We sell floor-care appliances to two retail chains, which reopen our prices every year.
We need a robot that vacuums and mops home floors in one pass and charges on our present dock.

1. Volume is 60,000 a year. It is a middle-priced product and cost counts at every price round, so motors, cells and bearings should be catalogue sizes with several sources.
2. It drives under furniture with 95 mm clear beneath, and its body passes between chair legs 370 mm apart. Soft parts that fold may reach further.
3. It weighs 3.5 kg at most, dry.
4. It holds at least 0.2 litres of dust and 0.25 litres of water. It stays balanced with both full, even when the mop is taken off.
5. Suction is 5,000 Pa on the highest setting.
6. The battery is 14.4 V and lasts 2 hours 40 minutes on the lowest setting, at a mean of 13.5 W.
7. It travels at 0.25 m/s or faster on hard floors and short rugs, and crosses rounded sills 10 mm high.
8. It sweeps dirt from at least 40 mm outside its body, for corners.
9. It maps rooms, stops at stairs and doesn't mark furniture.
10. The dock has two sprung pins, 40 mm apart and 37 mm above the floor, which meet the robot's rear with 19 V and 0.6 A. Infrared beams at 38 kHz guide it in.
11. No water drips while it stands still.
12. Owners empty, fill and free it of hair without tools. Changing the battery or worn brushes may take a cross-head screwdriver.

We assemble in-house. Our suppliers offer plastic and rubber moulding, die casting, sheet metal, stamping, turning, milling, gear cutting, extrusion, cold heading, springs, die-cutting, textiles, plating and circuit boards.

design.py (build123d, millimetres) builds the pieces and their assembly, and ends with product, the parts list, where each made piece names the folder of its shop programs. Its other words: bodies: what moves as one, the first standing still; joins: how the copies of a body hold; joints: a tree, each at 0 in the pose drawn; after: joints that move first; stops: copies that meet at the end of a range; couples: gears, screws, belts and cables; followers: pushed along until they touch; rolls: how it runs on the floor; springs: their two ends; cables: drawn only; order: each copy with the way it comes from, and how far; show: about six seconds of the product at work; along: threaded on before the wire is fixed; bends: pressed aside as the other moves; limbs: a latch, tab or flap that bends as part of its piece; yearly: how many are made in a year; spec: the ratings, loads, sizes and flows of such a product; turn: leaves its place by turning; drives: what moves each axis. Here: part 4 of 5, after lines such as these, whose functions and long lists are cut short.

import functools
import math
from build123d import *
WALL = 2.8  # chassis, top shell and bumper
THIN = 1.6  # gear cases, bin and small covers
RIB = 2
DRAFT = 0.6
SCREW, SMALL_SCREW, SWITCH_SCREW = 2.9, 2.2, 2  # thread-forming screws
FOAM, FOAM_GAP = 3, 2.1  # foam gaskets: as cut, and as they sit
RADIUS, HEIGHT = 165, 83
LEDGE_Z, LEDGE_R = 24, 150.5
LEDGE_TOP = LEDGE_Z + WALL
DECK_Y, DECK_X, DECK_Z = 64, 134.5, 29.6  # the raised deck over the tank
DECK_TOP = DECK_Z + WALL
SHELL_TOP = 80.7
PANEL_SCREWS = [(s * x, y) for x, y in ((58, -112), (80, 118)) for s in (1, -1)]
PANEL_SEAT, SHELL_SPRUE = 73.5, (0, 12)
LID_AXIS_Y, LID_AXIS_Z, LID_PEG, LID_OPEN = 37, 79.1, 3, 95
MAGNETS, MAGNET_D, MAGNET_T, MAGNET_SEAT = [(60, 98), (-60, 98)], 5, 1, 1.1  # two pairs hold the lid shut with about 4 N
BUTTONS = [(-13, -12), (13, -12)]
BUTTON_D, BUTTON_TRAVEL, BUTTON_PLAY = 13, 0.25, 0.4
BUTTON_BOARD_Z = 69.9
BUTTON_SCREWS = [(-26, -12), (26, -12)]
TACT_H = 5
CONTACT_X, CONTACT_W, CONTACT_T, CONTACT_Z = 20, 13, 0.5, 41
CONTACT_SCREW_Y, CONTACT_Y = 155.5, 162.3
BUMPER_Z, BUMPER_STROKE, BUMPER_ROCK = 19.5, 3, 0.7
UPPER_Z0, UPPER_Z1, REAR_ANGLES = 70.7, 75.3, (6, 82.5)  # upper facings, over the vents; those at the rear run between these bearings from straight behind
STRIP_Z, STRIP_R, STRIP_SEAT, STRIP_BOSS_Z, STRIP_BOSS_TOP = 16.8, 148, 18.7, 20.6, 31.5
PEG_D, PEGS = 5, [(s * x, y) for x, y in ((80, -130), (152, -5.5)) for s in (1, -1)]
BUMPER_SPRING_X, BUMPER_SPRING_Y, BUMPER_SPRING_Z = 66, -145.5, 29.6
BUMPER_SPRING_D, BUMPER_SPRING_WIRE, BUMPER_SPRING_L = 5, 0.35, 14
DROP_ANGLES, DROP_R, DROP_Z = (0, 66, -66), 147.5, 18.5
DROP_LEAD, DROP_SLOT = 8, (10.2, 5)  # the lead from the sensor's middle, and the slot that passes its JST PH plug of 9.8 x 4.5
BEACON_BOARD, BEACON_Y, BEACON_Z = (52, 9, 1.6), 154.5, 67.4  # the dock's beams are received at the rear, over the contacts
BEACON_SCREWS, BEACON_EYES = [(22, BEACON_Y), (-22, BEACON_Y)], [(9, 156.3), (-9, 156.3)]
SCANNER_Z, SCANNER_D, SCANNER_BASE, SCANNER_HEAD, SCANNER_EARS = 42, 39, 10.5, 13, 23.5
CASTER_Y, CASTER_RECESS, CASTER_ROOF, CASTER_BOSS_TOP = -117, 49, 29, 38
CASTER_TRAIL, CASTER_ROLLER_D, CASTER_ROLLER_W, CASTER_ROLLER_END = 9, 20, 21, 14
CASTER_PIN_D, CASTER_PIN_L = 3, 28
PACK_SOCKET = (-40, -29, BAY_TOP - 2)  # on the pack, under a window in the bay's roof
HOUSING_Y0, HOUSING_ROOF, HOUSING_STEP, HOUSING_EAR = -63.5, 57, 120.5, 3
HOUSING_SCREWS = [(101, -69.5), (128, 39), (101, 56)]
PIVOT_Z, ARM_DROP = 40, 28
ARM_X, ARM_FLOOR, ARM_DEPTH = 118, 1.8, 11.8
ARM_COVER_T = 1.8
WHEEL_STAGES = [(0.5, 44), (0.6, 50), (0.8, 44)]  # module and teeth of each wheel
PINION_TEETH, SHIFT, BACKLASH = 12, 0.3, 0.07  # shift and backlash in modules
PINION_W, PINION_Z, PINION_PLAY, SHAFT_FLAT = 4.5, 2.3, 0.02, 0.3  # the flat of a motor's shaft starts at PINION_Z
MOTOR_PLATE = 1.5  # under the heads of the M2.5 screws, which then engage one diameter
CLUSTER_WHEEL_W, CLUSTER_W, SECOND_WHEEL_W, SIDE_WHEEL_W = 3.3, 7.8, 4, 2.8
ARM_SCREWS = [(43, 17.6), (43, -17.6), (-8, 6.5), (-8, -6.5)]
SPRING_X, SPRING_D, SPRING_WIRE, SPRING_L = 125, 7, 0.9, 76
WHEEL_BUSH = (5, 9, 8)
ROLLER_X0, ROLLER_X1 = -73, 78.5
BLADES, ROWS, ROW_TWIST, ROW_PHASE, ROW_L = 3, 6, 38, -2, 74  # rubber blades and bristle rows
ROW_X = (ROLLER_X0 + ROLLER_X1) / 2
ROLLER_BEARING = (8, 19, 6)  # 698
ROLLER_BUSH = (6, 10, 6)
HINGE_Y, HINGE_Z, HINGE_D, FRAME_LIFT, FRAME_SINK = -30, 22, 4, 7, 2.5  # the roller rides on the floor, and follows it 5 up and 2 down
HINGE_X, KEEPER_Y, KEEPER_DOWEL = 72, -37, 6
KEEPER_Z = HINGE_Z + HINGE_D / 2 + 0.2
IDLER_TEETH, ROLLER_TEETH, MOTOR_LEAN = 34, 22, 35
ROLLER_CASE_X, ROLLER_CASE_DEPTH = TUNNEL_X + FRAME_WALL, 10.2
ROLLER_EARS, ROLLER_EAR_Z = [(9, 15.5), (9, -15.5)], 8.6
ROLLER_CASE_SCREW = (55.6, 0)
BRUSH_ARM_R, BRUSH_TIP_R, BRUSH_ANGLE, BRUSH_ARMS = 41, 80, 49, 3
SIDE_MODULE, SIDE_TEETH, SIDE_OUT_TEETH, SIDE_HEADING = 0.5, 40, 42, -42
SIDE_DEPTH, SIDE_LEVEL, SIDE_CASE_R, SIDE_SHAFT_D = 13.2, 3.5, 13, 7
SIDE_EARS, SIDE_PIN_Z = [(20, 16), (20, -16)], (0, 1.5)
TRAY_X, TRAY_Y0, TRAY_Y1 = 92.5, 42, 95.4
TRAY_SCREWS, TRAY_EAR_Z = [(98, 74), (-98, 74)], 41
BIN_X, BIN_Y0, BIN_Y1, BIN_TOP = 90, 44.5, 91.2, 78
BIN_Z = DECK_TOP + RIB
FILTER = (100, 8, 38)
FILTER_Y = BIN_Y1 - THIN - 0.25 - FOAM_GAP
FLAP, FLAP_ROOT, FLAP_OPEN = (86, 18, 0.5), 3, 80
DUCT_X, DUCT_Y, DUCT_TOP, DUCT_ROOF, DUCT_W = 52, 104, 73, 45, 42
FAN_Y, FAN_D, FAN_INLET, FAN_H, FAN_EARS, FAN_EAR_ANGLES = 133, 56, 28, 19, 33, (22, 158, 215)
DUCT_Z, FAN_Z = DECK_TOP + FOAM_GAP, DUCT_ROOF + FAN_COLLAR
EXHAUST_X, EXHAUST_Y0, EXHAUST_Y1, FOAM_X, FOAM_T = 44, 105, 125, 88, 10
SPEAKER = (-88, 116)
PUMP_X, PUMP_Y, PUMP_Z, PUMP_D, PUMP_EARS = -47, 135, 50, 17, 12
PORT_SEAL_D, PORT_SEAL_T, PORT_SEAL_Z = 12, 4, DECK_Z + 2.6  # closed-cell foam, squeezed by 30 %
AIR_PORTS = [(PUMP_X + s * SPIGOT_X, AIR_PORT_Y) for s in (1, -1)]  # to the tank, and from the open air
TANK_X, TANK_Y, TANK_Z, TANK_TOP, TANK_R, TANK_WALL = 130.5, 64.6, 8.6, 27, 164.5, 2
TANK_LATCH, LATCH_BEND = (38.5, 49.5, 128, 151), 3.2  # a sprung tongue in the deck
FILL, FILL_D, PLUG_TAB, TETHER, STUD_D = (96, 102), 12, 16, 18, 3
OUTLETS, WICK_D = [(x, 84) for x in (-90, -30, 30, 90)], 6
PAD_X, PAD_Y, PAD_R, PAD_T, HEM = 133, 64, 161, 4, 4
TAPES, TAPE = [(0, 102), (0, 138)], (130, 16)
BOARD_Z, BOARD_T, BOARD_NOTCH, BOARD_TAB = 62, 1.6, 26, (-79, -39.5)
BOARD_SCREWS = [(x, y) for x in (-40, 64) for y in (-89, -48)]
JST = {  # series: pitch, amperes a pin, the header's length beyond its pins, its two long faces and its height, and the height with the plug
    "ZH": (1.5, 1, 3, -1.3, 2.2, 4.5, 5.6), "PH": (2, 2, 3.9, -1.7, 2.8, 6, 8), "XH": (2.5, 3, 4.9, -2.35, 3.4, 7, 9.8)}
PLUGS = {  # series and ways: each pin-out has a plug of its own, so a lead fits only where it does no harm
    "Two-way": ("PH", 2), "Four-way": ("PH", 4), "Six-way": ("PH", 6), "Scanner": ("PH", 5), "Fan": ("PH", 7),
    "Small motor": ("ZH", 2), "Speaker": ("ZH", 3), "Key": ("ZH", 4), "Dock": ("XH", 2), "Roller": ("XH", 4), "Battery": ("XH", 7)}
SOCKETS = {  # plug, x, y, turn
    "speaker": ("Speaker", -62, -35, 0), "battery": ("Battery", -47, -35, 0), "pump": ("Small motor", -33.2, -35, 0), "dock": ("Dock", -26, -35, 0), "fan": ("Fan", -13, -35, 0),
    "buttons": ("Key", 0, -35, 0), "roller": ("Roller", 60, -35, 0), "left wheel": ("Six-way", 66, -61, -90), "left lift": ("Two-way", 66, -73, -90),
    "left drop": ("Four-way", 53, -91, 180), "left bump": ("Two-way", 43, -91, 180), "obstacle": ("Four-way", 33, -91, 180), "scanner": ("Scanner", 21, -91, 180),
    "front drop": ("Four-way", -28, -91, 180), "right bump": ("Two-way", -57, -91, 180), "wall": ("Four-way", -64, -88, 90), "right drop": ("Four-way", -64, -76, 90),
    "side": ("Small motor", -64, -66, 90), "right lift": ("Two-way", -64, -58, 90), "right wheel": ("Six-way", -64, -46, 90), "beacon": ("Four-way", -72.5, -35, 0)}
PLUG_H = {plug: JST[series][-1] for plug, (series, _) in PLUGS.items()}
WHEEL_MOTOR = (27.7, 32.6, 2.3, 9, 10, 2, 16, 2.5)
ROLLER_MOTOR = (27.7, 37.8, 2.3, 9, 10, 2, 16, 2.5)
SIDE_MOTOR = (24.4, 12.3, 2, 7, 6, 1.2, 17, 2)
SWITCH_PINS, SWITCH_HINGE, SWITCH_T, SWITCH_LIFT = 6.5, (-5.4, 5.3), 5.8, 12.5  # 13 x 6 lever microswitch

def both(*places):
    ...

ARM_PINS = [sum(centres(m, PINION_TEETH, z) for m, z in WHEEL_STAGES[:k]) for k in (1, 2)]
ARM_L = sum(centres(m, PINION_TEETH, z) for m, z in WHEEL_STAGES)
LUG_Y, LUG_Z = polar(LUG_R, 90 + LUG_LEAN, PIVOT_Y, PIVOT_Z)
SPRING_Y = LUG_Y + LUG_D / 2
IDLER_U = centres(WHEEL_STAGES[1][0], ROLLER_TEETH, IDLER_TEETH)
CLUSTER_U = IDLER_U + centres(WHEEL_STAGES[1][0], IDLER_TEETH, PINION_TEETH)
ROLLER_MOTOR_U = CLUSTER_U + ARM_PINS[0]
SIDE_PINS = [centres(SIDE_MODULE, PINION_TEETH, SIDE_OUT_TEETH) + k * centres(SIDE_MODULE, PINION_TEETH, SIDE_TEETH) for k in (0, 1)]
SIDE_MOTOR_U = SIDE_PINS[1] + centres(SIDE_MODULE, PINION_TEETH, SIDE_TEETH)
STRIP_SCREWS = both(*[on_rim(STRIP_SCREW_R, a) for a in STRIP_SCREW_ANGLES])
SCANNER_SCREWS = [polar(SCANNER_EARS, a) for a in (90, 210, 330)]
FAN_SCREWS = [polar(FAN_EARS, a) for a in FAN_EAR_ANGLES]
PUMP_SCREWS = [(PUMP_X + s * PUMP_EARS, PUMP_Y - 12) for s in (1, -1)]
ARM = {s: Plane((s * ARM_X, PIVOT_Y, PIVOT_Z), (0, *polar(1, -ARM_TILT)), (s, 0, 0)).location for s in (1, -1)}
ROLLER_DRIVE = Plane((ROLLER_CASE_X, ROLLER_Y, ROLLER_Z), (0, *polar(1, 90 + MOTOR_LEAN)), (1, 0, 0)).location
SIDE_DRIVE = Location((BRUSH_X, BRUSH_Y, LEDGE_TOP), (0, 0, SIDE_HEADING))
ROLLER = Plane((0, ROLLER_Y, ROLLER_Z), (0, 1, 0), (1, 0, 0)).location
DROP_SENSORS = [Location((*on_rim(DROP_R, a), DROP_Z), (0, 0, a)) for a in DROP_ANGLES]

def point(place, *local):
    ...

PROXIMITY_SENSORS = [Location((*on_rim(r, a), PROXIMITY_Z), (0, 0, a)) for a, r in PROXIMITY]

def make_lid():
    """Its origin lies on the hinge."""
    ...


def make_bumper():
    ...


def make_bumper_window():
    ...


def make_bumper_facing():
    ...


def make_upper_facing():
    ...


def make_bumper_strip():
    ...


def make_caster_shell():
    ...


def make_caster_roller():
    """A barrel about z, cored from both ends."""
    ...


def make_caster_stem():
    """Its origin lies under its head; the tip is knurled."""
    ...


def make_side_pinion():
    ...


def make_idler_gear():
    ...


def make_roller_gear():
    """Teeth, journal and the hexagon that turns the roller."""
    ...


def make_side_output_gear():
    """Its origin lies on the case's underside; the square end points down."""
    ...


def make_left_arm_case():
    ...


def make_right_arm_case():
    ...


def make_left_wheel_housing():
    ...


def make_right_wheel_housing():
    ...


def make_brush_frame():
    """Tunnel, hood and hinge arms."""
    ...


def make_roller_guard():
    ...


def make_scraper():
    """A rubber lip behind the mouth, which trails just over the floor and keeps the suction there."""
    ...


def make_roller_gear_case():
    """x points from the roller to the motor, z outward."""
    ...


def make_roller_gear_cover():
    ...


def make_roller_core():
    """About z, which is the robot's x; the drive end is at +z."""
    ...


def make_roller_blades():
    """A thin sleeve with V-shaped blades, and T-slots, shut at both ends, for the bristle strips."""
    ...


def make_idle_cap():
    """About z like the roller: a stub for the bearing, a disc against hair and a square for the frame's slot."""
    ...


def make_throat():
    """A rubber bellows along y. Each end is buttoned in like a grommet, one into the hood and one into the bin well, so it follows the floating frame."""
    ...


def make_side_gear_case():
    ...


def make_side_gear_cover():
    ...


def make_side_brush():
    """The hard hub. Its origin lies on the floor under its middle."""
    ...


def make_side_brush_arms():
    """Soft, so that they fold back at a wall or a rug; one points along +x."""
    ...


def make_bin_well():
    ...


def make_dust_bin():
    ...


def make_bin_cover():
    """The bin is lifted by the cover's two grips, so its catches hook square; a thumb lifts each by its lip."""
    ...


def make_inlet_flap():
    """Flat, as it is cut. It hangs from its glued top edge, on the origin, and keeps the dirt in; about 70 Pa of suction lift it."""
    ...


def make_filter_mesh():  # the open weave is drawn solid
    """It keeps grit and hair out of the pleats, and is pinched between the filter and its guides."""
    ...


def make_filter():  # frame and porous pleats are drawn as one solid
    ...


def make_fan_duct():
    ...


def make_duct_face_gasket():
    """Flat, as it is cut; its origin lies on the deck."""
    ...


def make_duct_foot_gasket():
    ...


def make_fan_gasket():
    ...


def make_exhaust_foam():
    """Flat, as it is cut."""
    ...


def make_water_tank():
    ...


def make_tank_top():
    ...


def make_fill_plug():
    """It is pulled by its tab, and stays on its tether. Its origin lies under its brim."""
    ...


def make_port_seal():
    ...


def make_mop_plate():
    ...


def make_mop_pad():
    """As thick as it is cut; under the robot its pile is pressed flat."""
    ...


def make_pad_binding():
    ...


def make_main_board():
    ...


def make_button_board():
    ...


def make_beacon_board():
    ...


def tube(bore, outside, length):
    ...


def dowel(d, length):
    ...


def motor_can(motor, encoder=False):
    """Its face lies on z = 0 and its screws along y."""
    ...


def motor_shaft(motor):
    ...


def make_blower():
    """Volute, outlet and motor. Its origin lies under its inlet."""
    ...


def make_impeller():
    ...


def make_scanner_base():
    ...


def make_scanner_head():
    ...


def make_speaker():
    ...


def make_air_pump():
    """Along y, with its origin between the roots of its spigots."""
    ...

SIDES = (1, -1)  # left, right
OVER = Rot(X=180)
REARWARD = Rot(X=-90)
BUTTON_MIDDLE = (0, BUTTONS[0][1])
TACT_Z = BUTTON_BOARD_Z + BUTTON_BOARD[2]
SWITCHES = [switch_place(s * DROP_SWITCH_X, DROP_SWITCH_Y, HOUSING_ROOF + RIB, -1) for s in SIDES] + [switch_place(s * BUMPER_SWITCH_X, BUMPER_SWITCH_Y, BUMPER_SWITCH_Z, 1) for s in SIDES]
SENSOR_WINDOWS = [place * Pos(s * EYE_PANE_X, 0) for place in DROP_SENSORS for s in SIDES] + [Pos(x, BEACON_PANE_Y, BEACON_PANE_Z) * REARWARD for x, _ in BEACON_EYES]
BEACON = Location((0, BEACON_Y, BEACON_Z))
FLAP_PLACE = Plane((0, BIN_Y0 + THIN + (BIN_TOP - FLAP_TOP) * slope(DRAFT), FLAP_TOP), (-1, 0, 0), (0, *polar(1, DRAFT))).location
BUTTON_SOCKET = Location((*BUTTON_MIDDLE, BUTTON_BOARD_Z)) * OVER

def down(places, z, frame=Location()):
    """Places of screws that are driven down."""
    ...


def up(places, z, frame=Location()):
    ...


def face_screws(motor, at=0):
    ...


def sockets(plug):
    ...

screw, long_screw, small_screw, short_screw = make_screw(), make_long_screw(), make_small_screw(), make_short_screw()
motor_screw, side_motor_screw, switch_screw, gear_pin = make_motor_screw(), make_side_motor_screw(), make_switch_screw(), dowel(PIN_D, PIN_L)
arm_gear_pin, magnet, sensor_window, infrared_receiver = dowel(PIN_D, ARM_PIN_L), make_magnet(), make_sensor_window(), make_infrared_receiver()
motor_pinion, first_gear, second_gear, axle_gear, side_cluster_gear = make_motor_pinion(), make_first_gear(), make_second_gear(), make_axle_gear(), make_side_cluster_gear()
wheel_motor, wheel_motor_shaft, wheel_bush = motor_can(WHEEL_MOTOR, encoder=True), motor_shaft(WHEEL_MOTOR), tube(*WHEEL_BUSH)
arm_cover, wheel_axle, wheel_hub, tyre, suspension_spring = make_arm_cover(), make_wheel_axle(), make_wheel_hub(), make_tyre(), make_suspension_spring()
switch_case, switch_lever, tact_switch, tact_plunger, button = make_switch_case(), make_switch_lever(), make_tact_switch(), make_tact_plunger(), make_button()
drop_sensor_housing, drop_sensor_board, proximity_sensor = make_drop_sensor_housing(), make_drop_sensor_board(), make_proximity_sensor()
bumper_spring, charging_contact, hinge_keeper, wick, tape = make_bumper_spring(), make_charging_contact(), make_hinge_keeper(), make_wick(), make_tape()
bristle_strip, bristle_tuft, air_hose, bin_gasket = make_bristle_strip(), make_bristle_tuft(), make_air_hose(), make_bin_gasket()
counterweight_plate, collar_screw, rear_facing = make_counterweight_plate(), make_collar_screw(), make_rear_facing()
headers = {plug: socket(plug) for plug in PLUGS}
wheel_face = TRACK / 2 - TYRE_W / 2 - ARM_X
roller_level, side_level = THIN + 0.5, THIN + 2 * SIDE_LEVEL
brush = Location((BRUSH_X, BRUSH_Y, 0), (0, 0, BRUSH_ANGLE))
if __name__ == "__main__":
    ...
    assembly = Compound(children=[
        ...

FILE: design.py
        *[place * screw for place in up(PANEL_SCREWS, PANEL_SEAT - WALL)],  # Panel screw
        Location((0, LID_AXIS_Y, LID_AXIS_Z)) * make_lid(),  # Lid-1
        *[place * magnet for z in (SHELL_TOP - MAGNET_SEAT, SHELL_TOP + MAGNET_SEAT - MAGNET_T) for place in down(MAGNETS, z)],  # Magnet
        BEACON * make_beacon_board(),  # Beacon board-1
        *[place * infrared_receiver for place in down(BEACON_EYES, BEACON_Z + BEACON_BOARD[2])],  # Infrared receiver
        *[place * short_screw for place in up(BEACON_SCREWS, BEACON_Z)],  # Beacon board screw
        *[place * button for place in down(BUTTONS, TACT_Z + TACT_H)],  # Button
        Location((*BUTTON_MIDDLE, BUTTON_BOARD_Z)) * make_button_board(),  # Button board-1
        *[place * short_screw for place in up(BUTTON_SCREWS, BUTTON_BOARD_Z)],  # Button board screw
        *[place * tact_switch for place in down(BUTTONS, TACT_Z)],  # Tact switch
        *[place * tact_plunger for place in down(BUTTONS, TACT_Z)],  # Tact plunger
        Location() * make_bumper(),  # Bumper-1
        Location() * make_bumper_window(),  # Bumper window-1
        Location() * make_bumper_facing(),  # Bumper facing-1
        Location() * make_upper_facing(),  # Upper facing-1
        *[Rot(Z=s * (180 - sum(REAR_ANGLES) / 2)) * rear_facing for s in SIDES],  # Rear facing
        Location() * make_bumper_strip(),  # Bumper strip-1
        *[place * small_screw for place in up(STRIP_SCREWS, STRIP_SEAT)],  # Strip screw
        *[Pos(s * BUMPER_SPRING_X, BUMPER_SPRING_Y, BUMPER_SPRING_Z) * REARWARD * bumper_spring for s in SIDES],  # Bumper spring
        *[place * switch_case for place in SWITCHES],  # Microswitch
        *[place * switch_lever for place in SWITCHES],  # Microswitch lever
        *[Pos(*point(place, -SWITCH_PINS / 2, 0, SWITCH_T / 2)) * Pos(0, 0, SWITCH_T / 2) * switch_screw for place in SWITCHES],  # Switch screw
        *[place * drop_sensor_housing for place in DROP_SENSORS],  # Drop sensor housing
        *[place * Pos(0, 0, LEDGE_Z - DROP_Z - 0.1) * Rot(Z=180 * (place.position.X < -1)) * OVER * drop_sensor_board for place in DROP_SENSORS],  # Drop sensor board
        *[place * sensor_window for place in SENSOR_WINDOWS],  # Sensor window
        *[place * proximity_sensor for place in PROXIMITY_SENSORS],  # Proximity sensor
        *[place * Pos(0, 0, 1.5) * short_screw for place in PROXIMITY_SENSORS],  # Sensor screw
        Location((0, CASTER_Y, SCANNER_Z)) * make_scanner_base(),  # Scanner base-1
        Location((0, CASTER_Y, SCANNER_Z)) * make_scanner_head(),  # Scanner head-1
        *[place * screw for place in down(SCANNER_SCREWS, SCANNER_Z + RIB, Pos(0, CASTER_Y))],  # Scanner screw
        *[Pos(s * CONTACT_X, CONTACT_SCREW_Y, CONTACT_Z) * charging_contact for s in SIDES],  # Charging contact
        *[place * screw for place in down(both((CONTACT_X, CONTACT_SCREW_Y)), CONTACT_Z + CONTACT_T)],  # Contact screw
        Location((0, CASTER_Y, 0)) * make_caster_shell(),  # Caster shell-1
        Location((0, CASTER_Y + CASTER_TRAIL, CASTER_ROLLER_D / 2), (0, 90, 0)) * make_caster_roller(),  # Caster roller-1
        Location((-CASTER_PIN_L / 2, CASTER_Y + CASTER_TRAIL, CASTER_ROLLER_D / 2), (0, 90, 0)) * dowel(CASTER_PIN_D, CASTER_PIN_L),  # Caster pin-1
        Location((0, CASTER_Y, CASTER_BOSS_TOP + 0.1)) * make_caster_stem(),  # Caster stem-1
        ARM[1] * make_left_arm_case(),  # Left arm case-1
        ARM[-1] * make_right_arm_case(),  # Right arm case-1
        *[ARM[s] * arm_cover for s in SIDES],  # Arm cover
        *[place * small_screw for s in SIDES for place in down(ARM_SCREWS, ARM_DEPTH + ARM_COVER_T, ARM[s])],  # Arm screw
        *[ARM[s] * wheel_motor for s in SIDES],  # Wheel motor
        *[ARM[s] * wheel_motor_shaft for s in SIDES],  # Wheel motor shaft
        *[place * motor_screw for frame, u in ((ARM[1], 0), (ARM[-1], 0), (ROLLER_DRIVE, ROLLER_MOTOR_U)) for place in down(face_screws(WHEEL_MOTOR, u), MOTOR_PLATE, frame)],  # Motor screw
        *[place * motor_pinion for place in (*(ARM[s] * Pos(0, 0, PINION_Z) for s in SIDES), ROLLER_DRIVE * Pos(ROLLER_MOTOR_U, 0, PINION_Z))],  # Motor pinion
        *[place * first_gear for place in (*(ARM[s] * Pos(ARM_PINS[0], 0, ARM_DEPTH - 0.7 - CLUSTER_W) for s in SIDES), ROLLER_DRIVE * Pos(CLUSTER_U, 0, roller_level))],  # First gear
        *[ARM[s] * Pos(ARM_PINS[1], 0, ARM_DEPTH - 0.5) * OVER * second_gear for s in SIDES],  # Second gear
        *[ARM[s] * Pos(ARM_L, 0, ARM_FLOOR + 0.4) * axle_gear for s in SIDES],  # Axle gear
        *[ARM[s] * Pos(u, 0) * arm_gear_pin for s in SIDES for u in ARM_PINS],  # Arm gear pin
        *[ARM[s] * Pos(ARM_L, 0, ARM_FLOOR - WHEEL_BUSH[2]) * wheel_bush for s in SIDES],  # Axle bush
        *[ARM[s] * Pos(ARM_L, 0, 0) * wheel_axle for s in SIDES],  # Wheel axle
        *[ARM[s] * Pos(ARM_L, 0, wheel_face) * wheel_hub for s in SIDES],  # Wheel hub
        *[ARM[s] * Pos(ARM_L, 0, wheel_face) * tyre for s in SIDES],  # Tyre
        Location() * make_left_wheel_housing(),  # Left wheel housing-1
        Location() * make_right_wheel_housing(),  # Right wheel housing-1
        *[place * screw for s in SIDES for place in down([(s * x, y) for x, y in HOUSING_SCREWS], PIVOT_Z + HOUSING_EAR)],  # Housing screw
        *[Pos(s * SPRING_X, SPRING_Y, LUG_Z) * REARWARD * suspension_spring for s in SIDES],  # Suspension spring
        Location() * make_brush_frame(),  # Brush frame-1
        *[place * hinge_keeper for place in down(both((HINGE_X + 1, KEEPER_Y)), KEEPER_Z)],  # Hinge keeper
        *[place * screw for place in down(both((HINGE_X + 1, KEEPER_Y)), KEEPER_Z + RIB)],  # Keeper screw
        Location() * make_roller_guard(),  # Roller guard-1
        Location() * make_scraper(),  # Scraper-1
        ROLLER_DRIVE * make_roller_gear_case(),  # Roller gear case-1
        ROLLER_DRIVE * make_roller_gear_cover(),  # Roller gear cover-1
        *[place * small_screw for place in down([*ROLLER_EARS, ROLLER_CASE_SCREW], ROLLER_CASE_DEPTH + THIN, ROLLER_DRIVE)],  # Roller case screw
        ROLLER_DRIVE * Pos(ROLLER_MOTOR_U, 0, 0) * motor_can(ROLLER_MOTOR),  # Roller motor-1
        ROLLER_DRIVE * Pos(ROLLER_MOTOR_U, 0, 0) * motor_shaft(ROLLER_MOTOR),  # Roller motor shaft-1
        ROLLER_DRIVE * Pos(IDLER_U, 0, ROLLER_CASE_DEPTH - 0.3) * OVER * make_idler_gear(),  # Idler gear-1
        ROLLER_DRIVE * Pos(0, 0, ROLLER_CASE_DEPTH - 0.3) * OVER * make_roller_gear(),  # Roller gear-1
        *[ROLLER_DRIVE * Pos(u, 0) * gear_pin for u in (IDLER_U, CLUSTER_U)],  # Roller gear pin
        ROLLER_DRIVE * Pos(0, 0, ROLLER_X1 + 1.7 - ROLLER_CASE_X) * tube(*ROLLER_BUSH),  # Roller bush-1
        ROLLER * Rot(Z=90 + MOTOR_LEAN) * make_roller_core(),  # Roller core-1
        ROLLER * Pos(0, 0, ROW_X) * Rot(Z=ROW_PHASE - 90) * make_roller_blades(),  # Roller blades-1
        *[ROLLER * Pos(0, 0, ROW_X) * Rot(Z=ROW_PHASE - 90 + (k + 0.5) * 360 / ROWS) * bristle_strip for k in range(ROWS)],  # Bristle strip
        ROLLER * Pos(0, 0, ROLLER_X0) * tube(ROLLER_BEARING[0], 11.5, ROLLER_BEARING[2]),  # Bearing inner ring-1
        ROLLER * Pos(0, 0, ROLLER_X0) * tube(11.6, *ROLLER_BEARING[1:]),  # Bearing outer ring-1
        ROLLER * make_idle_cap(),  # Idle cap-1
        Location() * make_throat(),  # Throat-1
        SIDE_DRIVE * make_side_gear_case(),  # Side gear case-1
        SIDE_DRIVE * make_side_gear_cover(),  # Side gear cover-1
        *[place * screw for place in down(SIDE_EARS, SIDE_DEPTH + THIN, SIDE_DRIVE)],  # Side case screw
        SIDE_DRIVE * Pos(SIDE_MOTOR_U, 0, SIDE_DEPTH + THIN) * OVER * motor_can(SIDE_MOTOR),  # Side motor-1
        SIDE_DRIVE * Pos(SIDE_MOTOR_U, 0, SIDE_DEPTH + THIN) * OVER * motor_shaft(SIDE_MOTOR),  # Side motor shaft-1
        *[place * side_motor_screw for place in up(face_screws(SIDE_MOTOR, SIDE_MOTOR_U), SIDE_DEPTH, SIDE_DRIVE)],  # Side motor screw
        SIDE_DRIVE * Pos(SIDE_MOTOR_U, 0, SIDE_DEPTH + THIN - PINION_Z) * OVER * make_side_pinion(),  # Side pinion-1
        *[SIDE_DRIVE * Pos(u, 0, side_level + k * SIDE_LEVEL) * OVER * side_cluster_gear for k, u in enumerate(SIDE_PINS)],  # Side cluster gear
        *[SIDE_DRIVE * Pos(u, 0, z) * gear_pin for u, z in zip(SIDE_PINS, SIDE_PIN_Z)],  # Side gear pin
        SIDE_DRIVE * make_side_output_gear(),  # Side output gear-1
        brush * make_side_brush(),  # Side brush-1
        brush * make_side_brush_arms(),  # Side brush arms-1
        *[brush * Rot(Z=k * 360 / BRUSH_ARMS) * bristle_tuft for k in range(BRUSH_ARMS)],  # Bristle tuft
        Location() * make_bin_well(),  # Bin well-1
        *[place * screw for place in down(TRAY_SCREWS, TRAY_EAR_Z + RIB)],  # Well screw
        Location() * make_dust_bin(),  # Dust bin-1
        Location() * make_bin_cover(),  # Bin cover-1
        Location((0, FILTER_Y, BIN_Z + THIN)) * make_filter(),  # Filter-1
        Location((0, FILTER_Y - FILTER[1], BIN_Z + THIN), (90, 0, 0)) * make_filter_mesh(),  # Filter mesh-1
        FLAP_PLACE * make_inlet_flap(),  # Inlet flap-1
        *[Location((0, y, BIN_TOP), (90 - DRAFT, 0, 0)) * Pos(0, -BIN_TOP) * bin_gasket for y in (BIN_Y1 + FOAM, BIN_Y1 - THIN)],  # Bin gasket
        Location((0, TRAY_Y1 + FOAM, DECK_TOP), (90 + DRAFT, 0, 0)) * make_duct_face_gasket(),  # Duct face gasket-1
        Location((0, 0, DECK_TOP)) * make_duct_foot_gasket(),  # Duct foot gasket-1
        Location() * make_fan_duct(),  # Fan duct-1
        Location((0, FAN_Y, DUCT_ROOF)) * make_fan_gasket(),  # Fan gasket-1
        Location((0, FAN_Y, FAN_Z)) * make_blower(),  # Blower-1
        Location((0, FAN_Y, FAN_Z)) * make_impeller(),  # Impeller-1
        *[place * long_screw for place in down(FAN_SCREWS, FAN_Z + RIB, Pos(0, FAN_Y))],  # Blower screw
        Plane((FOAM_X, EXHAUST_Y0 - 1, DECK_TOP), (0, 1, 0), (1, 0, 0)).location * make_exhaust_foam(),  # Exhaust foam-1
        Location((*SPEAKER, DECK_TOP)) * make_speaker(),  # Speaker-1
        Location((PUMP_X, PUMP_Y, PUMP_Z)) * make_air_pump(),  # Air pump-1
        *[place * screw for place in down(PUMP_SCREWS, PUMP_Z + 1)],  # Pump screw
        *[Pos(x, PUMP_Y, PUMP_Z) * air_hose for x, _ in AIR_PORTS],  # Air hose
        Location((*AIR_PORTS[0], PORT_SEAL_Z - PORT_SEAL_T)) * make_port_seal(),  # Port seal-1
        Location() * make_water_tank(),  # Water tank-1
        Location() * make_tank_top(),  # Tank top-1
        Location((*FILL, TANK_TOP - 0.2)) * make_fill_plug(),  # Fill plug-1
        *[place * wick for place in down(OUTLETS, TANK_Z + 1)],  # Wick
        Location() * make_mop_plate(),  # Mop plate-1
        *[place * tape for place in down(TAPES, PAD_T + 0.5)],  # Hook tape
        *[place * tape for place in down(TAPES, PAD_T)],  # Loop tape
        Location() * make_mop_pad(),  # Mop pad-1
        Location((0, 0, 0.5)) * make_pad_binding(),  # Pad binding-1
        Location((0, 0, BOARD_Z)) * make_main_board(),  # Main board-1
        *[place * screw for place in down(BOARD_SCREWS, BOARD_Z + BOARD_T)],  # Board screw
        *[place * headers["Two-way"] for place in sockets("Two-way")],  # Two-way socket
        *[place * headers["Four-way"] for place in (*sockets("Four-way"), BUTTON_SOCKET)],  # Four-way socket
        *[place * headers["Six-way"] for place in sockets("Six-way")],  # Six-way socket
        *[place * headers["Scanner"] for place in sockets("Scanner")],  # Scanner socket
        *[place * headers["Fan"] for place in sockets("Fan")],  # Fan socket
        *[place * headers["Small motor"] for place in sockets("Small motor")],  # Small motor socket
        *[place * headers["Speaker"] for place in sockets("Speaker")],  # Speaker socket
        *[place * headers["Key"] for place in sockets("Key")],  # Key socket
        *[place * headers["Dock"] for place in sockets("Dock")],  # Dock socket
        *[place * headers["Roller"] for place in sockets("Roller")],  # Roller socket
        *[place * headers["Battery"] for place in (*sockets("Battery"), Location(PACK_SOCKET))],  # Battery socket
    ])


# The product

BLACK, GLOSS, SMOKED = "black plastic", "#101012 plastic", "#0c0c10 plastic"
NATURAL, RUBBER = "white plastic", "black rubber"
X, Y, Z = [1, 0, 0], [0, 1, 0], [0, 0, 1]
LEFT, RIGHT, FRONT, REAR, UP, DOWN = X, [-1, 0, 0], [0, -1, 0], Y, Z, [0, 0, -1]
WHEEL_MOTOR_NAME = "brushed DC motor 360 with 9 mm D shaft, 12 V, 6000 rpm, with two-channel Hall encoder and suppression capacitors"
ROLLER_MOTOR_NAME = "brushed DC motor 385 with 9 mm D shaft, 12 V, 9500 rpm, with suppression capacitors"
SIDE_MOTOR_NAME = "brushed DC motor 300 with 7 mm D shaft, 5 V, 5000 rpm, with suppression capacitors"
SWITCH_NAME = "lever microswitch 13 x 6 with solder tags, 1 A"
TACT_NAME = "tactile switch 6 x 6 x 5, SMD, 1.6 N"
BLOWER_NAME = "brushless motor with centrifugal blower, 14.4 V 40 W, 38000 rpm, 5000 Pa, with driver and speed signal"
SCANNER_NAME = "laser scanner 5 V 1.5 W, with brushless motor and optical encoder"
TAPE_NAME = "hook and loop tape 16 mm, self-adhesive hook side, sew-on loop side"


def made(material, finish, *names, **more):
    return {name: {"folder": name.lower().replace(" ", "_"), "material": material, "finish": finish, **more} for name in names}


def bought(what, *names, **more):
    return {name: {"bought": what, **more} for name in names}


def tapped(motor, pitch):
    return [{"male": False, "d": motor[7], "pitch": pitch, "from": [x, y, 0], "to": [x, y, -3]} for x, y in face_screws(motor)]


def copies(name, last, first=1):
    return [f"{name}-{k}" for k in range(first, last + 1)]


def one(*names, k=1):
    return [f"{name}-{k}" for name in names]


def hinge(name, on, at, axis, **more):
    return {"name": name, "type": "hinge", "on": on, "moves": name, "at": list(at), "axis": list(axis), **more}


def slide(name, on, at, axis, travel, **more):
    return {"name": name, "type": "slide", "on": on, "moves": name, "at": list(at), "axis": axis, "range": [0, travel], **more}


def mesh(follows, drive, teeth_following, teeth_driving, *between):
    return {"follows": follows, "drive": drive, "ratio": -teeth_driving / teeth_following, "between": list(between)}


def put(names, way, travel, **more):
    return {"put": [names] if isinstance(names, str) else names, "from": list(way), "travel": travel, **more}


def first(*names):
    return {"put": list(names)}


def group(name, *steps):
    return {"group": name, "steps": list(steps)}


def direction(place, *local):
    return [round(a - b, 4) for a, b in zip(point(place, *local), point(place, 0, 0, 0))]


def core(socket_name, pole, way, end, to="chassis", d=1.2):
    """One side of a lead: it loops out of its plug, over the board's edge, and runs along the way to a terminal."""
    kind, x, y, turn = SOCKETS[socket_name]
    plug = Location((x, y, BOARD_Z + BOARD_T + PLUG_H[kind]), (0, 0, turn))
    loop = [point(plug, pole, *at) for at in ((0, 0), (1.2, 2.9), (4.1, 4.1), (7, 2.9), (8.1, -0.5))]
    aside = [(x + 0.4 * pole, y + 0.4 * pole, z + 0.3 * pole) for x, y, z in way]
    return {"d": d, "finish": "red plastic" if pole > 0 else "black plastic", "through": [*(["chassis", list(p)] for p in (*loop, *aside)), [to, list(end)]]}


def lead(socket_name, way, place, *end, apart=(1, 0, 0), **more):
    """A lead's two sides, out and back, to terminals that lie apart about a point of a place."""
    return [core(socket_name, s, way, point(place, *(v + s * a for v, a in zip(end, apart))), **more) for s in SIDES]


def past_the_bin(lane):
    """The way of the leads that go to the rear, one above the other."""
    z = 62 + 2.2 * lane
    return [(-76, 8, z), (-90, 30, z), (-97, 44, z), (-98, 70, z - 2), (-97, 94, z - 6)]


def motor_lead(socket_name, way, place, motor, **more):
    return lead(socket_name, way, place, 0, 0, -motor[1] - 2.5, apart=(0, 0.33 * motor[0], 0), **more)


def switch_lead(socket_name, way, place):
    return lead(socket_name, way, place, 2.54, -5, SWITCH_T / 2, apart=(2.54, 0, 0))


def drop_lead(socket_name, way, place):
    x = math.copysign(DROP_LEAD, -place.position.X)
    return lead(socket_name, [*way, point(place, x, 0, LEDGE_TOP + 1 - DROP_Z)], place, x, 0, LEDGE_Z - 0.1 - DROP_Z, apart=(0.7, 0, 0))


DOCK_WAY = [(-80, 116, 49), (-73, 138, 43), (-61, 146.6, 43), (-50, 152.2, 43), (-41, 153.5, 43)]
ROLLER_WAY = [(55, -29.5, 68.5), (44, -29.5, 68), (33, -27, 65), (27, -21.5, 61.5), (27.5, -15.5, 58.5), (33, -13, 57.5)]  # above the board's edge until it is past the rising motor
# Slack: enough to lower the pack out of its bay, and to lift the top shell, before they are unplugged.
BATTERY_SLACK = [(-48, -24, 61), (-51, -18, 54), (-52, -17, 42), (-50, -17, 32), (-44, -17, 28), (-38, -17, 32),
                 (-36.5, -17, 42), (-37, -17.3, 54), (-38.5, -18.5, 62), (-39.5, -23.5, 66), (-40, -28.5, 63)]
BUTTON_SLACK = [(-1, -26, 62), (-5, -23, 54), (-15, -17, 50), (-21, -7, 51), (-14, 1, 53), (0, 2, 53), (14, 0, 52), (17, -9, 51), (9, -15, 52), (2, -13.5, 55), (0, -12.3, 59)]
ZH_WIRE = 1  # AWG 26, over its insulation
CONTACT_TAG = (CONTACT_SCREW_Y - 6, CONTACT_Z + CONTACT_T)
WHEELS = [("left", 1, 1), ("right", -1, 2)]  # name, side, copy
LEVERS = ["left lift switch", "right lift switch", "left bump switch", "right bump switch"]
SOCKET_COPIES = [name for plug in PLUGS for name in copies(f"{plug} socket", len(sockets(plug)))]
BUTTON_SOCKET_COPY = f"Four-way socket-{len(sockets('Four-way')) + 1}"
ROLLER_COPIES = [*one("Roller core", "Roller blades", "Bearing outer ring"), *copies("Bristle strip", ROWS)]

def wheel_bodies(name, side, k):
    return {f"{name} arm": [f"{name.title()} arm case-1", *one("Arm cover", "Wheel motor", "Axle bush", k=k), *copies("Arm screw", 4 * k, 4 * k - 3),
                            *copies("Motor screw", 2 * k, 2 * k - 1), *copies("Arm gear pin", 2 * k, 2 * k - 1)],
            f"{name} wheel": one("Wheel axle", "Axle gear", "Wheel hub", "Tyre", k=k),
            f"{name} second gear": [f"Second gear-{k}"], f"{name} first gear": [f"First gear-{k}"],
            f"{name} rotor": one("Wheel motor shaft", "Motor pinion", k=k)}


def wheel_joints(name, side, k):
    arm, at = f"{name} arm", lambda u: point(ARM[side], u, 0, 0)
    return [hinge(arm, "chassis", at(0), RIGHT, range=[0, ARM_DROP], lifted=True, holds_by="load"),
            hinge(f"{name} wheel", arm, at(ARM_L), X), hinge(f"{name} second gear", arm, at(ARM_PINS[1]), X),
            hinge(f"{name} first gear", arm, at(ARM_PINS[0]), X), hinge(f"{name} rotor", arm, at(0), X)]


def wheel_joins(name, side, k):
    case = f"{name.title()} arm case-1"
    return [*[[name, case, "press"] for name in (f"Axle bush-{k}", *copies("Arm gear pin", 2 * k, 2 * k - 1))],
            *[[*one(a, b, k=k), "press"] for a, b in (("Axle gear", "Wheel axle"), ("Wheel hub", "Wheel axle"), ("Tyre", "Wheel hub"))]]


def wheel_couples(name, side, k):
    chain = [("rotor", "Motor pinion"), ("first gear", "First gear"), ("second gear", "Second gear"), ("wheel", "Axle gear")]
    return [mesh(f"{name} {a[0]}", f"{name} {b[0]}", PINION_TEETH, count, *one(a[1], b[1], k=k)) for a, b, (_, count) in zip(chain, chain[1:], WHEEL_STAGES)][::-1]


def wheel_steps(name, side, k):
    out, inward = [side, 0, 0], [-side, 0, 0]
    return [group(f"{name} axle", first(f"Wheel axle-{k}"), put(f"Axle gear-{k}", out, 15)),
            group(f"{name} wheel", first(f"Wheel hub-{k}"), put(f"Tyre-{k}", out, 20)),
            group(f"{name} motor", first(*one("Wheel motor", "Wheel motor shaft", k=k)), put(f"Motor pinion-{k}", out, 15)),
            group(f"{name} arm", first(f"{name.title()} arm case-1"), put(f"Axle bush-{k}", out, 20), put(copies("Arm gear pin", 2 * k, 2 * k - 1), out, 15),
                  put(f"@{name} motor", inward, 35), put(copies("Motor screw", 2 * k, 2 * k - 1), out, 20),
                  put(f"First gear-{k}", out, 15), put(f"@{name} axle", out, 35), put(f"Second gear-{k}", out, 15),
                  put(f"Arm cover-{k}", out, 10), put(copies("Arm screw", 4 * k, 4 * k - 3), out, 15), put(f"@{name} wheel", inward, 25)),
            put(f"@{name} arm", UP, 90), put(f"{name.title()} wheel housing-1", UP, 50), put(copies("Housing screw", 3 * k, 3 * k - 2), UP, 45),
            put(one("Microswitch", "Microswitch lever", k=k), UP, 25), put(f"Switch screw-{k}", UP, 25), put(f"Suspension spring-{k}", UP, 20)]


product = {
    "name": "Robot vacuum and mop",
    "yearly": 60000,
    "pieces": {
        **made("PC-ABS", BLACK, "Chassis", "Battery hatch", "Top shell", "Bumper", "Bumper strip"),
        **made("ABS", BLACK, "Left wheel housing", "Right wheel housing", "Wheel hub", "Brush frame",
               "Hinge keeper", "Roller guard", "Roller core", "Bin well", "Fan duct", "Mop plate", "Drop sensor housing"),
        **made("PC-ABS", GLOSS, "Top panel", "Lid"),
        **made("PC", SMOKED, "Button"),  # the status lights shine through
        **made("PC", SMOKED, "Bumper window", "Sensor window", "Water tank", "Tank top"),
        **made("PC", "clear", "Dust bin", "Bin cover"),
        **made("PA6-GF30", BLACK, "Left arm case", "Right arm case", "Arm cover", "Roller gear case", "Roller gear cover", "Side gear case", "Side gear cover"),
        **made("acetal (POM)", NATURAL, "First gear", "Second gear", "Axle gear", "Idler gear", "Roller gear", "Side pinion", "Side cluster gear", "Side output gear"),
        **made("acetal (POM)", BLACK, "Caster shell", "Idle cap"),
        **made("PA6", BLACK, "Caster roller", "Side brush"),
        **made("rubber EPDM", RUBBER, "Tyre", "Scraper"),
        **made("silicone", RUBBER, "Throat"),
        **made("TPE", RUBBER, "Roller blades", "Side brush arms"),
        **made("TPE", "dark grey rubber", "Bumper facing", "Upper facing", "Rear facing"),
        **made("silicone", "grey rubber", "Fill plug"),
        **made("rubber EPDM", RUBBER, "Fan gasket", "Inlet flap"),
        **made("foam", "dark grey foam", "Bin gasket", "Duct face gasket", "Duct foot gasket", "Port seal", "Exhaust foam", "Battery foam"),
        **made("felt", "white felt", "Wick"),
        **made("fabric", "#55585c fabric", "Mop pad"),
        **made("fabric", "white fabric", "Filter mesh"),
        **made("brass C360", "brass", "Motor pinion"),
        **made("brass C260", "nickel", "Charging contact"),
        **made("free-cutting steel 11SMnPb30", "steel", "Wheel axle"),
        **made("cold-heading steel C10C", "zinc steel", "Caster stem"),
        **made("mild steel S235", "zinc steel", "Counterweight plate"),
        **made("spring steel", "steel", "Suspension spring", "Bumper spring"),
        **made("FR4", "green", "Main board", "Button board", "Drop sensor board", "Beacon board"),
        **bought("TAPPING 2.9x9.5", "Hatch screw", "Shell screw", "Panel screw", "Scanner screw", "Contact screw", "Housing screw", "Keeper screw", "Side case screw",
                 "Well screw", "Pump screw", "Board screw", finish="blackened steel"),
        **bought("TAPPING 2.9x13", "Blower screw", finish="blackened steel"),
        **bought("thread-forming screw 2.9 x 9.5 for plastics, pan head with a collar of 9", "Counterweight screw", material="steel", finish="blackened steel",
                 threads=[{"male": True, "d": SCREW, "pitch": -1.1, "from": [0, 0, 0], "to": [0, 0, -9.5]}]),
        **bought("TAPPING 2.2x9.5", "Strip screw", "Arm screw", "Roller case screw", finish="blackened steel"),
        **bought("TAPPING 2.2x6.5", "Button board screw", "Beacon board screw", "Sensor screw", finish="blackened steel"),
        **bought("TAPPING 2x10", "Switch screw", finish="blackened steel"),
        **bought("ISO7045 M2.5x4", "Motor screw"),  # ordered with a locking patch on the thread
        **bought("ISO7045 M2x4", "Side motor screw"),  # ordered with a locking patch on the thread
        **bought("ISO2338 2x14", "Arm gear pin"),
        **bought("ISO2338 2x12", "Roller gear pin", "Side gear pin"),
        **bought("ISO2338 3x28", "Caster pin"),
        **bought("BEARING 698", "Bearing inner ring", "Bearing outer ring"),  # one shielded bearing, drawn without its balls
        **bought("sintered bronze bush 5 x 9 x 8", "Axle bush", material="sintered bronze SINT-A50, oil-soaked", finish="bronze", grams=2.3),
        **bought("sintered bronze bush 6 x 10 x 6", "Roller bush", material="sintered bronze SINT-A50, oil-soaked", finish="bronze", grams=2),
        **bought(WHEEL_MOTOR_NAME, "Wheel motor", material="steel", finish="zinc steel", grams=65, threads=tapped(WHEEL_MOTOR, 0.45)),
        **bought(WHEEL_MOTOR_NAME, "Wheel motor shaft", material="steel", finish="steel", grams=1.4),
        **bought(ROLLER_MOTOR_NAME, "Roller motor", material="steel", finish="zinc steel", grams=75, threads=tapped(ROLLER_MOTOR, 0.45)),
        **bought(ROLLER_MOTOR_NAME, "Roller motor shaft", material="steel", finish="steel", grams=1.6),
        **bought(SIDE_MOTOR_NAME, "Side motor", material="steel", finish="zinc steel", grams=21.6, threads=tapped(SIDE_MOTOR, 0.4)),
        **bought(SIDE_MOTOR_NAME, "Side motor shaft", material="steel", finish="steel", grams=0.5),
        **bought(BLOWER_NAME, "Blower", material="PA6-GF30", finish=BLACK, grams=155),
        **bought(BLOWER_NAME, "Impeller", material="PA6-GF30", finish=BLACK, grams=15),
        **bought(SCANNER_NAME, "Scanner base", material="ABS", finish=BLACK, grams=30),
        **bought(SCANNER_NAME, "Scanner head", material="PC", finish=SMOKED, grams=15),
        **bought(SWITCH_NAME, "Microswitch", material="PA6", finish=BLACK, grams=0.45),
        **bought(SWITCH_NAME, "Microswitch lever", material="stainless steel 304", finish="steel", grams=0.1),
        **bought(TACT_NAME, "Tact switch", "Tact plunger", material="PA6", finish=BLACK, grams=0.15),
        **bought("infrared proximity sensor module 3.3 V", "Proximity sensor", material="PC", finish=SMOKED, grams=2),
        **bought("infrared receiver TSOP38238, 38 kHz, 3.3 V", "Infrared receiver", material="PC", finish=BLACK, grams=0.3),
        **bought("neodymium magnet N35 5 x 1, nickel plated", "Magnet", material="steel", finish="nickel", grams=0.15),
        **bought("lithium-ion battery pack 14.4 V 2.5 Ah 10 A, four high-drain 18650 cells, with protection and thermistor", "Battery pack", material="PVC", finish="blue plastic", grams=200),
        **bought("mylar cone speaker 28 x 5, 8 ohm, 1 W", "Speaker", material="steel", finish=BLACK, grams=6),
        **bought("diaphragm air pump 5 V 0.6 W, with suppression capacitors", "Air pump", material="ABS", finish=NATURAL, grams=18),
        **bought("silicone hose 3 x 5", "Air hose", material="silicone", finish="white rubber", grams=0.5),
        **bought("pleated EPA filter 100 x 38 x 8, washable", "Filter", material="PP", finish=NATURAL, grams=12),
        **bought("woven bristle tape off the reel, nylon tufts 8 high at 5 pitch on a 5.4 backing", "Bristle strip", material="PA6", finish=BLACK, grams=2),
        **bought("nylon bristle tuft, 0.15 filaments", "Bristle tuft", material="PA6", finish=BLACK, grams=0.3),
        **bought("bias binding tape 12 mm", "Pad binding", material="fabric", finish="#626569 fabric", grams=2),
        **bought(TAPE_NAME, "Hook tape", "Loop tape", material="fabric", finish="black fabric", grams=0.7),
        **{f"{plug} socket": {"bought": f"JST {series} header and keyed plug, {ways} ways, {JST[series][0]:.1f} pitch, {JST[series][1]} A a pin", "material": "PA6", "finish": NATURAL,
                              "grams": round(ways * {"ZH": 0.05, "PH": 0.1, "XH": 0.19}[series], 2)} for plug, (series, ways) in PLUGS.items()},
    },
    "bodies": {
        "chassis": ["Chassis-1"],
        **{body: names for wheel in WHEELS for body, names in wheel_bodies(*wheel).items()},
        "caster": one("Caster shell", "Caster stem", "Caster pin"),
        "caster roller": ["Caster roller-1"],
        "brush frame": [*one("Brush frame", "Roller guard", "Scraper", "Roller gear case", "Roller gear cover", "Roller motor", "Roller bush", "Idle cap", "Bearing inner ring"),
                        *copies("Roller case screw", 3), *copies("Roller gear pin", 2), *copies("Motor screw", 6, 5)],
        "roller": [*ROLLER_COPIES, "Roller gear-1"],  # the core slips off the gear's hexagon for cleaning
        "idler": ["Idler gear-1"],
        "roller first gear": ["First gear-3"],
        "roller rotor": ["Roller motor shaft-1", "Motor pinion-3"],
        "side brush": [*one("Side output gear", "Side brush", "Side brush arms"), *copies("Bristle tuft", BRUSH_ARMS)],
        "side second gear": ["Side cluster gear-1"],
        "side first gear": ["Side cluster gear-2"],
        "side rotor": one("Side motor shaft", "Side pinion"),
        "fan": ["Impeller-1"],
        "scanner": ["Scanner head-1"],
        "bumper": [*one("Bumper", "Bumper window", "Bumper facing", "Upper facing", "Bumper strip"), *copies("Strip screw", len(STRIP_SCREWS))],
        **{name: [f"Microswitch lever-{k}"] for k, name in enumerate(LEVERS, 1)},
        "lid": ["Lid-1", *copies("Magnet", 4, 3)],
        "home button": one("Button", "Tact plunger"),
        "start button": one("Button", "Tact plunger", k=2),
        "bin": [*one("Dust bin", "Bin cover", "Filter", "Filter mesh", "Inlet flap"), *copies("Bin gasket", 2)],
        "tank": [*one("Water tank", "Tank top", "Fill plug", "Mop plate", "Mop pad", "Pad binding"), *copies("Wick", len(OUTLETS)), *copies("Hook tape", 2), *copies("Loop tape", 2)],
    },
    "joins": [
        *[join for wheel in WHEELS for join in wheel_joins(*wheel)],
        *[[name, "Chassis-1", "snap"] for name in copies("Drop sensor housing", 3)],
        *[[f"Sensor window-{k}", seat, "glue"] for k, seat in enumerate(sorted(2 * [*copies("Drop sensor housing", 3), "Top shell-1"]), 1)],
        *[[f"Magnet-{k}", seat, "glue"] for k, seat in enumerate(one("Top shell", "Top shell", "Lid", "Lid"), 1)],
        *[[name, "Beacon board-1", "solder"] for name in copies("Infrared receiver", 2)],
        *[[name, "Chassis-1", "press"] for name in copies("Air hose", 2)],
        *[[name, "Chassis-1", "glue"] for name in one("Battery foam", "Port seal", "Duct foot gasket", "Speaker", "Exhaust foam")],
        *[[name, "Bumper-1", "glue"] for name in one("Bumper window", "Bumper facing", "Upper facing")],  # all facings sit on primed adhesive tape, which isn't drawn
        *[[name, "Top shell-1", "glue"] for name in copies("Rear facing", 2)],
        *[[name, "Button board-1", "solder"] for name in (*copies("Tact switch", 2), BUTTON_SOCKET_COPY)],
        *[[name, "Main board-1", "solder"] for name in SOCKET_COPIES],
        ["Battery socket-2", "Battery pack-1", "solder"],  # on the pack's protection board, as the pack is supplied
        ["Caster stem-1", "Caster shell-1", "press"], ["Caster pin-1", "Caster shell-1", "snap"],
        ["Roller guard-1", "Brush frame-1", "snap"], ["Scraper-1", "Roller guard-1", "glue"],
        ["Throat-1", "Bin well-1", "press"],  # buttoned in between two flanges, as its other end is in the brush frame
        *[[name, "Roller gear case-1", "press"] for name in ("Roller bush-1", *copies("Roller gear pin", 2))],
        *[[name, "Side gear case-1", "press"] for name in copies("Side gear pin", 2)],
        ["Side brush-1", "Side output gear-1", "snap"],  # pulled off by hand
        ["Roller blades-1", "Roller core-1", "overmould"],
        *[[name, "Roller core-1", "glue"] for name in copies("Bristle strip", ROWS)],  # and tucked under the sleeve's lips
        ["Bearing outer ring-1", "Roller core-1", "press"], ["Bearing inner ring-1", "Idle cap-1", "press"],
        *[["Side brush arms-1", name, "overmould"] for name in ("Side brush-1", *copies("Bristle tuft", BRUSH_ARMS))],
        ["Bin cover-1", "Dust bin-1", "snap"], *[[name, "Dust bin-1", "glue"] for name in (*copies("Bin gasket", 2), "Inlet flap-1")],
        ["Duct face gasket-1", "Bin well-1", "glue"],
        *[[name, "Air pump-1", "press"] for name in copies("Air hose", 2)],
        ["Tank top-1", "Water tank-1", "weld"],  # ultrasonic
        ["Fill plug-1", "Tank top-1", "press"], *[[name, "Water tank-1", "press"] for name in copies("Wick", len(OUTLETS))],
        ["Mop plate-1", "Water tank-1", "snap"], *[[name, "Mop plate-1", "glue"] for name in copies("Hook tape", 2)],
        *[[name, "Mop pad-1", "sew"] for name in (*copies("Loop tape", 2), "Pad binding-1")],
    ],
    "joints": [
        *[joint for wheel in WHEELS for joint in wheel_joints(*wheel)],
        hinge("caster", "chassis", (0, CASTER_Y, CASTER_ROOF), Z),
        hinge("caster roller", "caster", (0, CASTER_Y + CASTER_TRAIL, CASTER_ROLLER_D / 2), X),
        hinge("brush frame", "chassis", (0, HINGE_Y, HINGE_Z), X, range=[-FRAME_SINK, FRAME_LIFT], lifted=True, holds_by="load"),
        *[hinge(name, "brush frame", point(ROLLER_DRIVE, u, 0, 0), X) for name, u in (("roller", 0), ("idler", IDLER_U), ("roller first gear", CLUSTER_U), ("roller rotor", ROLLER_MOTOR_U))],
        *[hinge(name, "chassis", point(SIDE_DRIVE, u, 0, 0), Z) for name, u in zip(("side brush", "side second gear", "side first gear", "side rotor"), (0, *SIDE_PINS, SIDE_MOTOR_U))],
        hinge("fan", "chassis", (0, FAN_Y, FAN_Z + FAN_H), Z),
        hinge("scanner", "chassis", (0, CASTER_Y, SCANNER_Z + SCANNER_BASE), Z),
        # The bumper floats on four pegs, and a knock at one side pushes it in and rocks it at once
        {"name": "bumper", "type": "turn-slide", "on": "chassis", "moves": "bumper", "at": [0, PEGS[0][1], LEDGE_TOP], "axis": REAR, "about": Z,
         "range": {"slide": [0, BUMPER_STROKE], "turn": [-BUMPER_ROCK, BUMPER_ROCK]}, "after": {"bumper.slide": BUMPER_STROKE - 1}},
        *[hinge(name, "chassis", point(place, *SWITCH_HINGE, SWITCH_T / 2), direction(place, 0, 0, -1), range=[0, SWITCH_LIFT - 2 * ("lift" in name)]) for name, place in zip(LEVERS, SWITCHES)],
        hinge("lid", "chassis", (0, LID_AXIS_Y, LID_AXIS_Z), X, range=[0, LID_OPEN], holds_by="hand"),  # its magnets keep it shut, and its weight open past centre
        *[slide(name, "chassis", (*place, HEIGHT), DOWN, BUTTON_TRAVEL) for name, place in zip(("home button", "start button"), BUTTONS)],
        slide("bin", "chassis", (0, (BIN_Y0 + BIN_Y1) / 2, BIN_Z), UP, HEIGHT - BIN_Z, comes_out=True, holds_by="hand", after={"lid": LID_OPEN}),  # it rests in its well
        slide("tank", "chassis", (0, TANK_Y, TANK_TOP), REAR, RADIUS - TANK_Y, comes_out=True),
    ],
    "stops": [
        *[{"joint": f"{name} arm", "at": end, "between": [f"{name.title()} arm case-1", f"{name.title()} wheel housing-1"]} for name, _, _ in WHEELS for end in (0, ARM_DROP)],
        *[{"joint": "lid", "at": end, "between": ["Lid-1", name]} for end, name in ((0, "Top shell-1"), (LID_OPEN, "Top panel-1"))],
        {"joint": "brush frame", "at": -FRAME_SINK, "between": ["Brush frame-1", "Chassis-1"]},
        {"joint": "brush frame", "at": FRAME_LIFT, "between": ["Brush frame-1", "Bin well-1"]},
        *[{"joint": "bumper.slide", "at": end, "between": [name, "Chassis-1"]} for end, name in ((0, "Bumper strip-1"), (BUMPER_STROKE, "Bumper-1"))],
    ],
    "couples": [
        *[couple for wheel in WHEELS for couple in wheel_couples(*wheel)],
        mesh("idler", "roller", IDLER_TEETH, ROLLER_TEETH, "Idler gear-1", "Roller gear-1"),
        mesh("roller first gear", "idler", PINION_TEETH, IDLER_TEETH, "First gear-3", "Idler gear-1"),
        mesh("roller rotor", "roller first gear", PINION_TEETH, WHEEL_STAGES[0][1], "Motor pinion-3", "First gear-3"),
        mesh("side second gear", "side brush", PINION_TEETH, SIDE_OUT_TEETH, "Side cluster gear-1", "Side output gear-1"),
        mesh("side first gear", "side second gear", PINION_TEETH, SIDE_TEETH, "Side cluster gear-2", "Side cluster gear-1"),
        mesh("side rotor", "side first gear", PINION_TEETH, SIDE_TEETH, "Side pinion-1", "Side cluster gear-2"),
    ],
    "followers": [{"joint": "tank latch", "between": ["Chassis-1", "Tank top-1"], "toward": -1}] + [{"joint": name, "between": [f"Microswitch lever-{k}", presser], "toward": -1}
                  for k, (name, presser) in enumerate(zip(LEVERS, one("Left arm case", "Right arm case", "Bumper", "Bumper")), 1)],
    "springs": [
        *[{"copy": f"Suspension spring-{k}", "from": [f"{name} arm", [s * SPRING_X, SPRING_Y, LUG_Z]], "to": ["chassis", [s * SPRING_X, SPRING_Y + SPRING_L, LUG_Z]]} for name, s, k in WHEELS],
        *[{"copy": f"Bumper spring-{k}", "from": ["bumper", [s * BUMPER_SPRING_X, BUMPER_SPRING_Y, BUMPER_SPRING_Z]],
           "to": ["chassis", [s * BUMPER_SPRING_X, BUMPER_SPRING_Y + BUMPER_SPRING_L, BUMPER_SPRING_Z]]} for _, s, k in WHEELS],
    ],
    "limbs": [{"name": "tank latch", "of": "Chassis-1", "box": [[TANK_LATCH[0] - 0.5, TANK_LATCH[2], DECK_Z - 2], [TANK_LATCH[1] + 0.5, TANK_LATCH[3] + 0.5, DECK_TOP + 1]],
               "at": [TANK_LATCH[0], TANK_LATCH[2], DECK_Z + WALL / 2], "axis": X, "range": [0, LATCH_BEND]},
              {"name": "inlet flap", "of": "Inlet flap-1", "box": [[-FLAP[0] / 2 - 1, -FLAP[1] - 1, -1], [FLAP[0] / 2 + 1, -FLAP_ROOT, 1]],
               "at": list(point(FLAP_PLACE, 0, -FLAP_ROOT, FLAP[2] / 2)), "axis": X, "range": [0, FLAP_OPEN]}],
    "bends": [["Throat-1", "Brush frame-1"]],
    "rolls": {"along": FRONT, "wheels": [["left wheel", "Tyre-1"], ["right wheel", "Tyre-2"], ["caster roller", "Caster roller-1"]]},
    "drives": [
        *[{"joint": f"{name} wheel", "by": one("Wheel motor", "Wheel motor shaft", k=k), "rated": 0.15, "peak": 0.6, "speed": 510} for name, _, k in WHEELS],
        {"joint": "roller", "by": one("Roller motor", "Roller motor shaft"), "rated": 0.04, "peak": 0.15, "speed": 7800},
        {"joint": "side brush", "by": one("Side motor", "Side motor shaft"), "rated": 0.018, "peak": 0.06, "speed": 720},
        {"joint": "fan", "by": one("Blower", "Impeller"), "rated": 0.008, "peak": 0.012, "speed": 228000},
        {"joint": "scanner", "by": one("Scanner base", "Scanner head"), "rated": 0.002, "peak": 0.005, "speed": 2160},
    ],
    # Rails: pack 14.4 V (12 to 16.8), 10 A, through its protection board, three 3 A pins a pole, a 10 A fuse and the main switch, a MOSFET; all peaks at once take 8.4 A.
    #   The start button closes that switch and the controller holds it; it opens on a long press, on a flat pack and when the watchdog resets the controller, and then nothing draws on the pack.
    #   5 V 2 A from a step-down converter, fed by pack or dock; 3.3 V 0.6 A from a linear regulator on 5 V.
    # Charger: dock 19 V, 0.6 A. It is off unless the controller holds it on; a comparator on the pack's thermistor blocks it under 0 and over 45 C; the controller ends the charge by current and time.
    # Wheel motors: an H-bridge each on the pack, pulsed to 12 V and limited to 0.85 A; their Hall encoders on 3.3 V, to timer inputs; leads "left wheel" and "right wheel".
    # Roller motor: a MOSFET on the pack with freewheel diode and shunt, pulsed to 12 V, 2.5 A at most; lead "roller".
    # Blower: its own driver on the pack, 2.8 A (3.3 A from a flat one), with PWM and speed lines; lead "fan".
    # Side brush motor (0.4 A, with a shunt that shows a stall) and air pump (0.12 A): a MOSFET and a diode each, on 5 V; leads "side" and "pump".
    # Scanner: 5 V 0.3 A and a serial line; lead "scanner". Speaker: an amplifier on 5 V; lead "speaker".
    # Drop, wall and obstacle sensors: 3.3 V, to analogue inputs; the two dock receivers: 3.3 V, to timer inputs, lead "beacon"; bump and lift switches and the buttons: inputs with pull-ups; a lead each.
    # There are no brakes and no stop button: the start button stops all drives, and so does a lift switch if the drop sensors see no floor; climbing a sill opens a lift switch alone.
    # The controller lets neither wheel roll back, except over floor that the drop sensors have crossed since the robot was last set down.
    # Plugs: leads share a plug only if they share a pin-out: the switches (PH 2), the 3.3 V sensors (PH 4), the wheels (PH 6), and side brush and pump (ZH 2).
    # A lead has a core for each pin that is used, and is drawn as two, out and back
    "cables": [
        *lead("battery", BATTERY_SLACK, Location(PACK_SOCKET), 0, 0, PLUG_H["Battery"], d=1.6),
        *lead("speaker", [(-66, -18, 62), *past_the_bin(0)[:-1], (-99, 90, 50)], Pos(*SPEAKER, DECK_TOP) * Rot(Z=-28), 0, -13, 5, apart=(2, 0, 0), d=ZH_WIRE),
        core("dock", -1, [(-40, -16, 64), *past_the_bin(1), *DOCK_WAY, (-30, 153.5, 43.8)], (-CONTACT_X, *CONTACT_TAG)),
        core("dock", 1, [(-40, -16, 64), *past_the_bin(1), *DOCK_WAY, (-30, 156.1, 44.2), (-20, 158.6, 44.9), (0, 158, 44.2), (13, 153, 43.7)], (CONTACT_X, *CONTACT_TAG)),
        *lead("pump", [(-46, -16, 66.4), *past_the_bin(2), (-80, 104, 60), (-60, 108, 60)], Pos(PUMP_X, PUMP_Y, PUMP_Z), -3, -26, 6, apart=(0, 1.5, 0), d=ZH_WIRE),
        *lead("fan", [(-22, -26, 66), (-42, -12, 68.6), *past_the_bin(3), (-80, 104, 65), (-55, 111, 70), (-28, 123, 73)], Pos(0, FAN_Y, FAN_Z), -15, -5, FAN_H + 7.8, apart=(0, 1.5, 0), d=1.4),
        *lead("beacon", [(-73, -18, 70), *past_the_bin(4), (-82, 104, 67), (-60, 118, 71), (-44, 135, 72), (-27, 146, 73), (-17, 150.5, 72)], BEACON, -15, -2, BEACON_BOARD[2]),
        *lead("buttons", BUTTON_SLACK, BUTTON_SOCKET, 0, 0, PLUG_H["Four-way"], d=ZH_WIRE),
        *motor_lead("roller", ROLLER_WAY, ROLLER_DRIVE * Pos(ROLLER_MOTOR_U, 0), ROLLER_MOTOR, to="brush frame", d=1.4),
        *motor_lead("side", [(-76, -74, 64), (-76, -88, 63), (-74, -104, 63)], SIDE_DRIVE * Pos(SIDE_MOTOR_U, 0, SIDE_DEPTH + THIN) * OVER, SIDE_MOTOR, d=ZH_WIRE),
        *lead("left wheel", [(74, -60, 56), (71.5, -56, 45), (72.5, -47.5, 40.5)], ARM[1], 0, 0, -WHEEL_MOTOR[1] - 6, apart=(3, 0, 0), to="left arm"),
        *lead("right wheel", [(-72, -51, 60), (-70, -54, 47), (-72, -47, 40.5)], ARM[-1], 0, 0, -WHEEL_MOTOR[1] - 6, apart=(3, 0, 0), to="right arm"),
        *switch_lead("left lift", [(81, -66, 63), (100, -38, 62), (110, -24, 62), (118, -20, 62.3)], SWITCHES[0]),
        *switch_lead("right lift", [(-80, -54, 63), (-100, -36, 62), (-110, -24, 62), (-118, -20, 62.3)], SWITCHES[1]),
        *switch_lead("left bump", [(44, -104, 50), (47.5, -113, 34), (48, -122, 28.5)], SWITCHES[2]),
        *switch_lead("right bump", [(-57, -104, 52), (-52, -112, 36), (-48, -122, 28.5)], SWITCHES[3]),
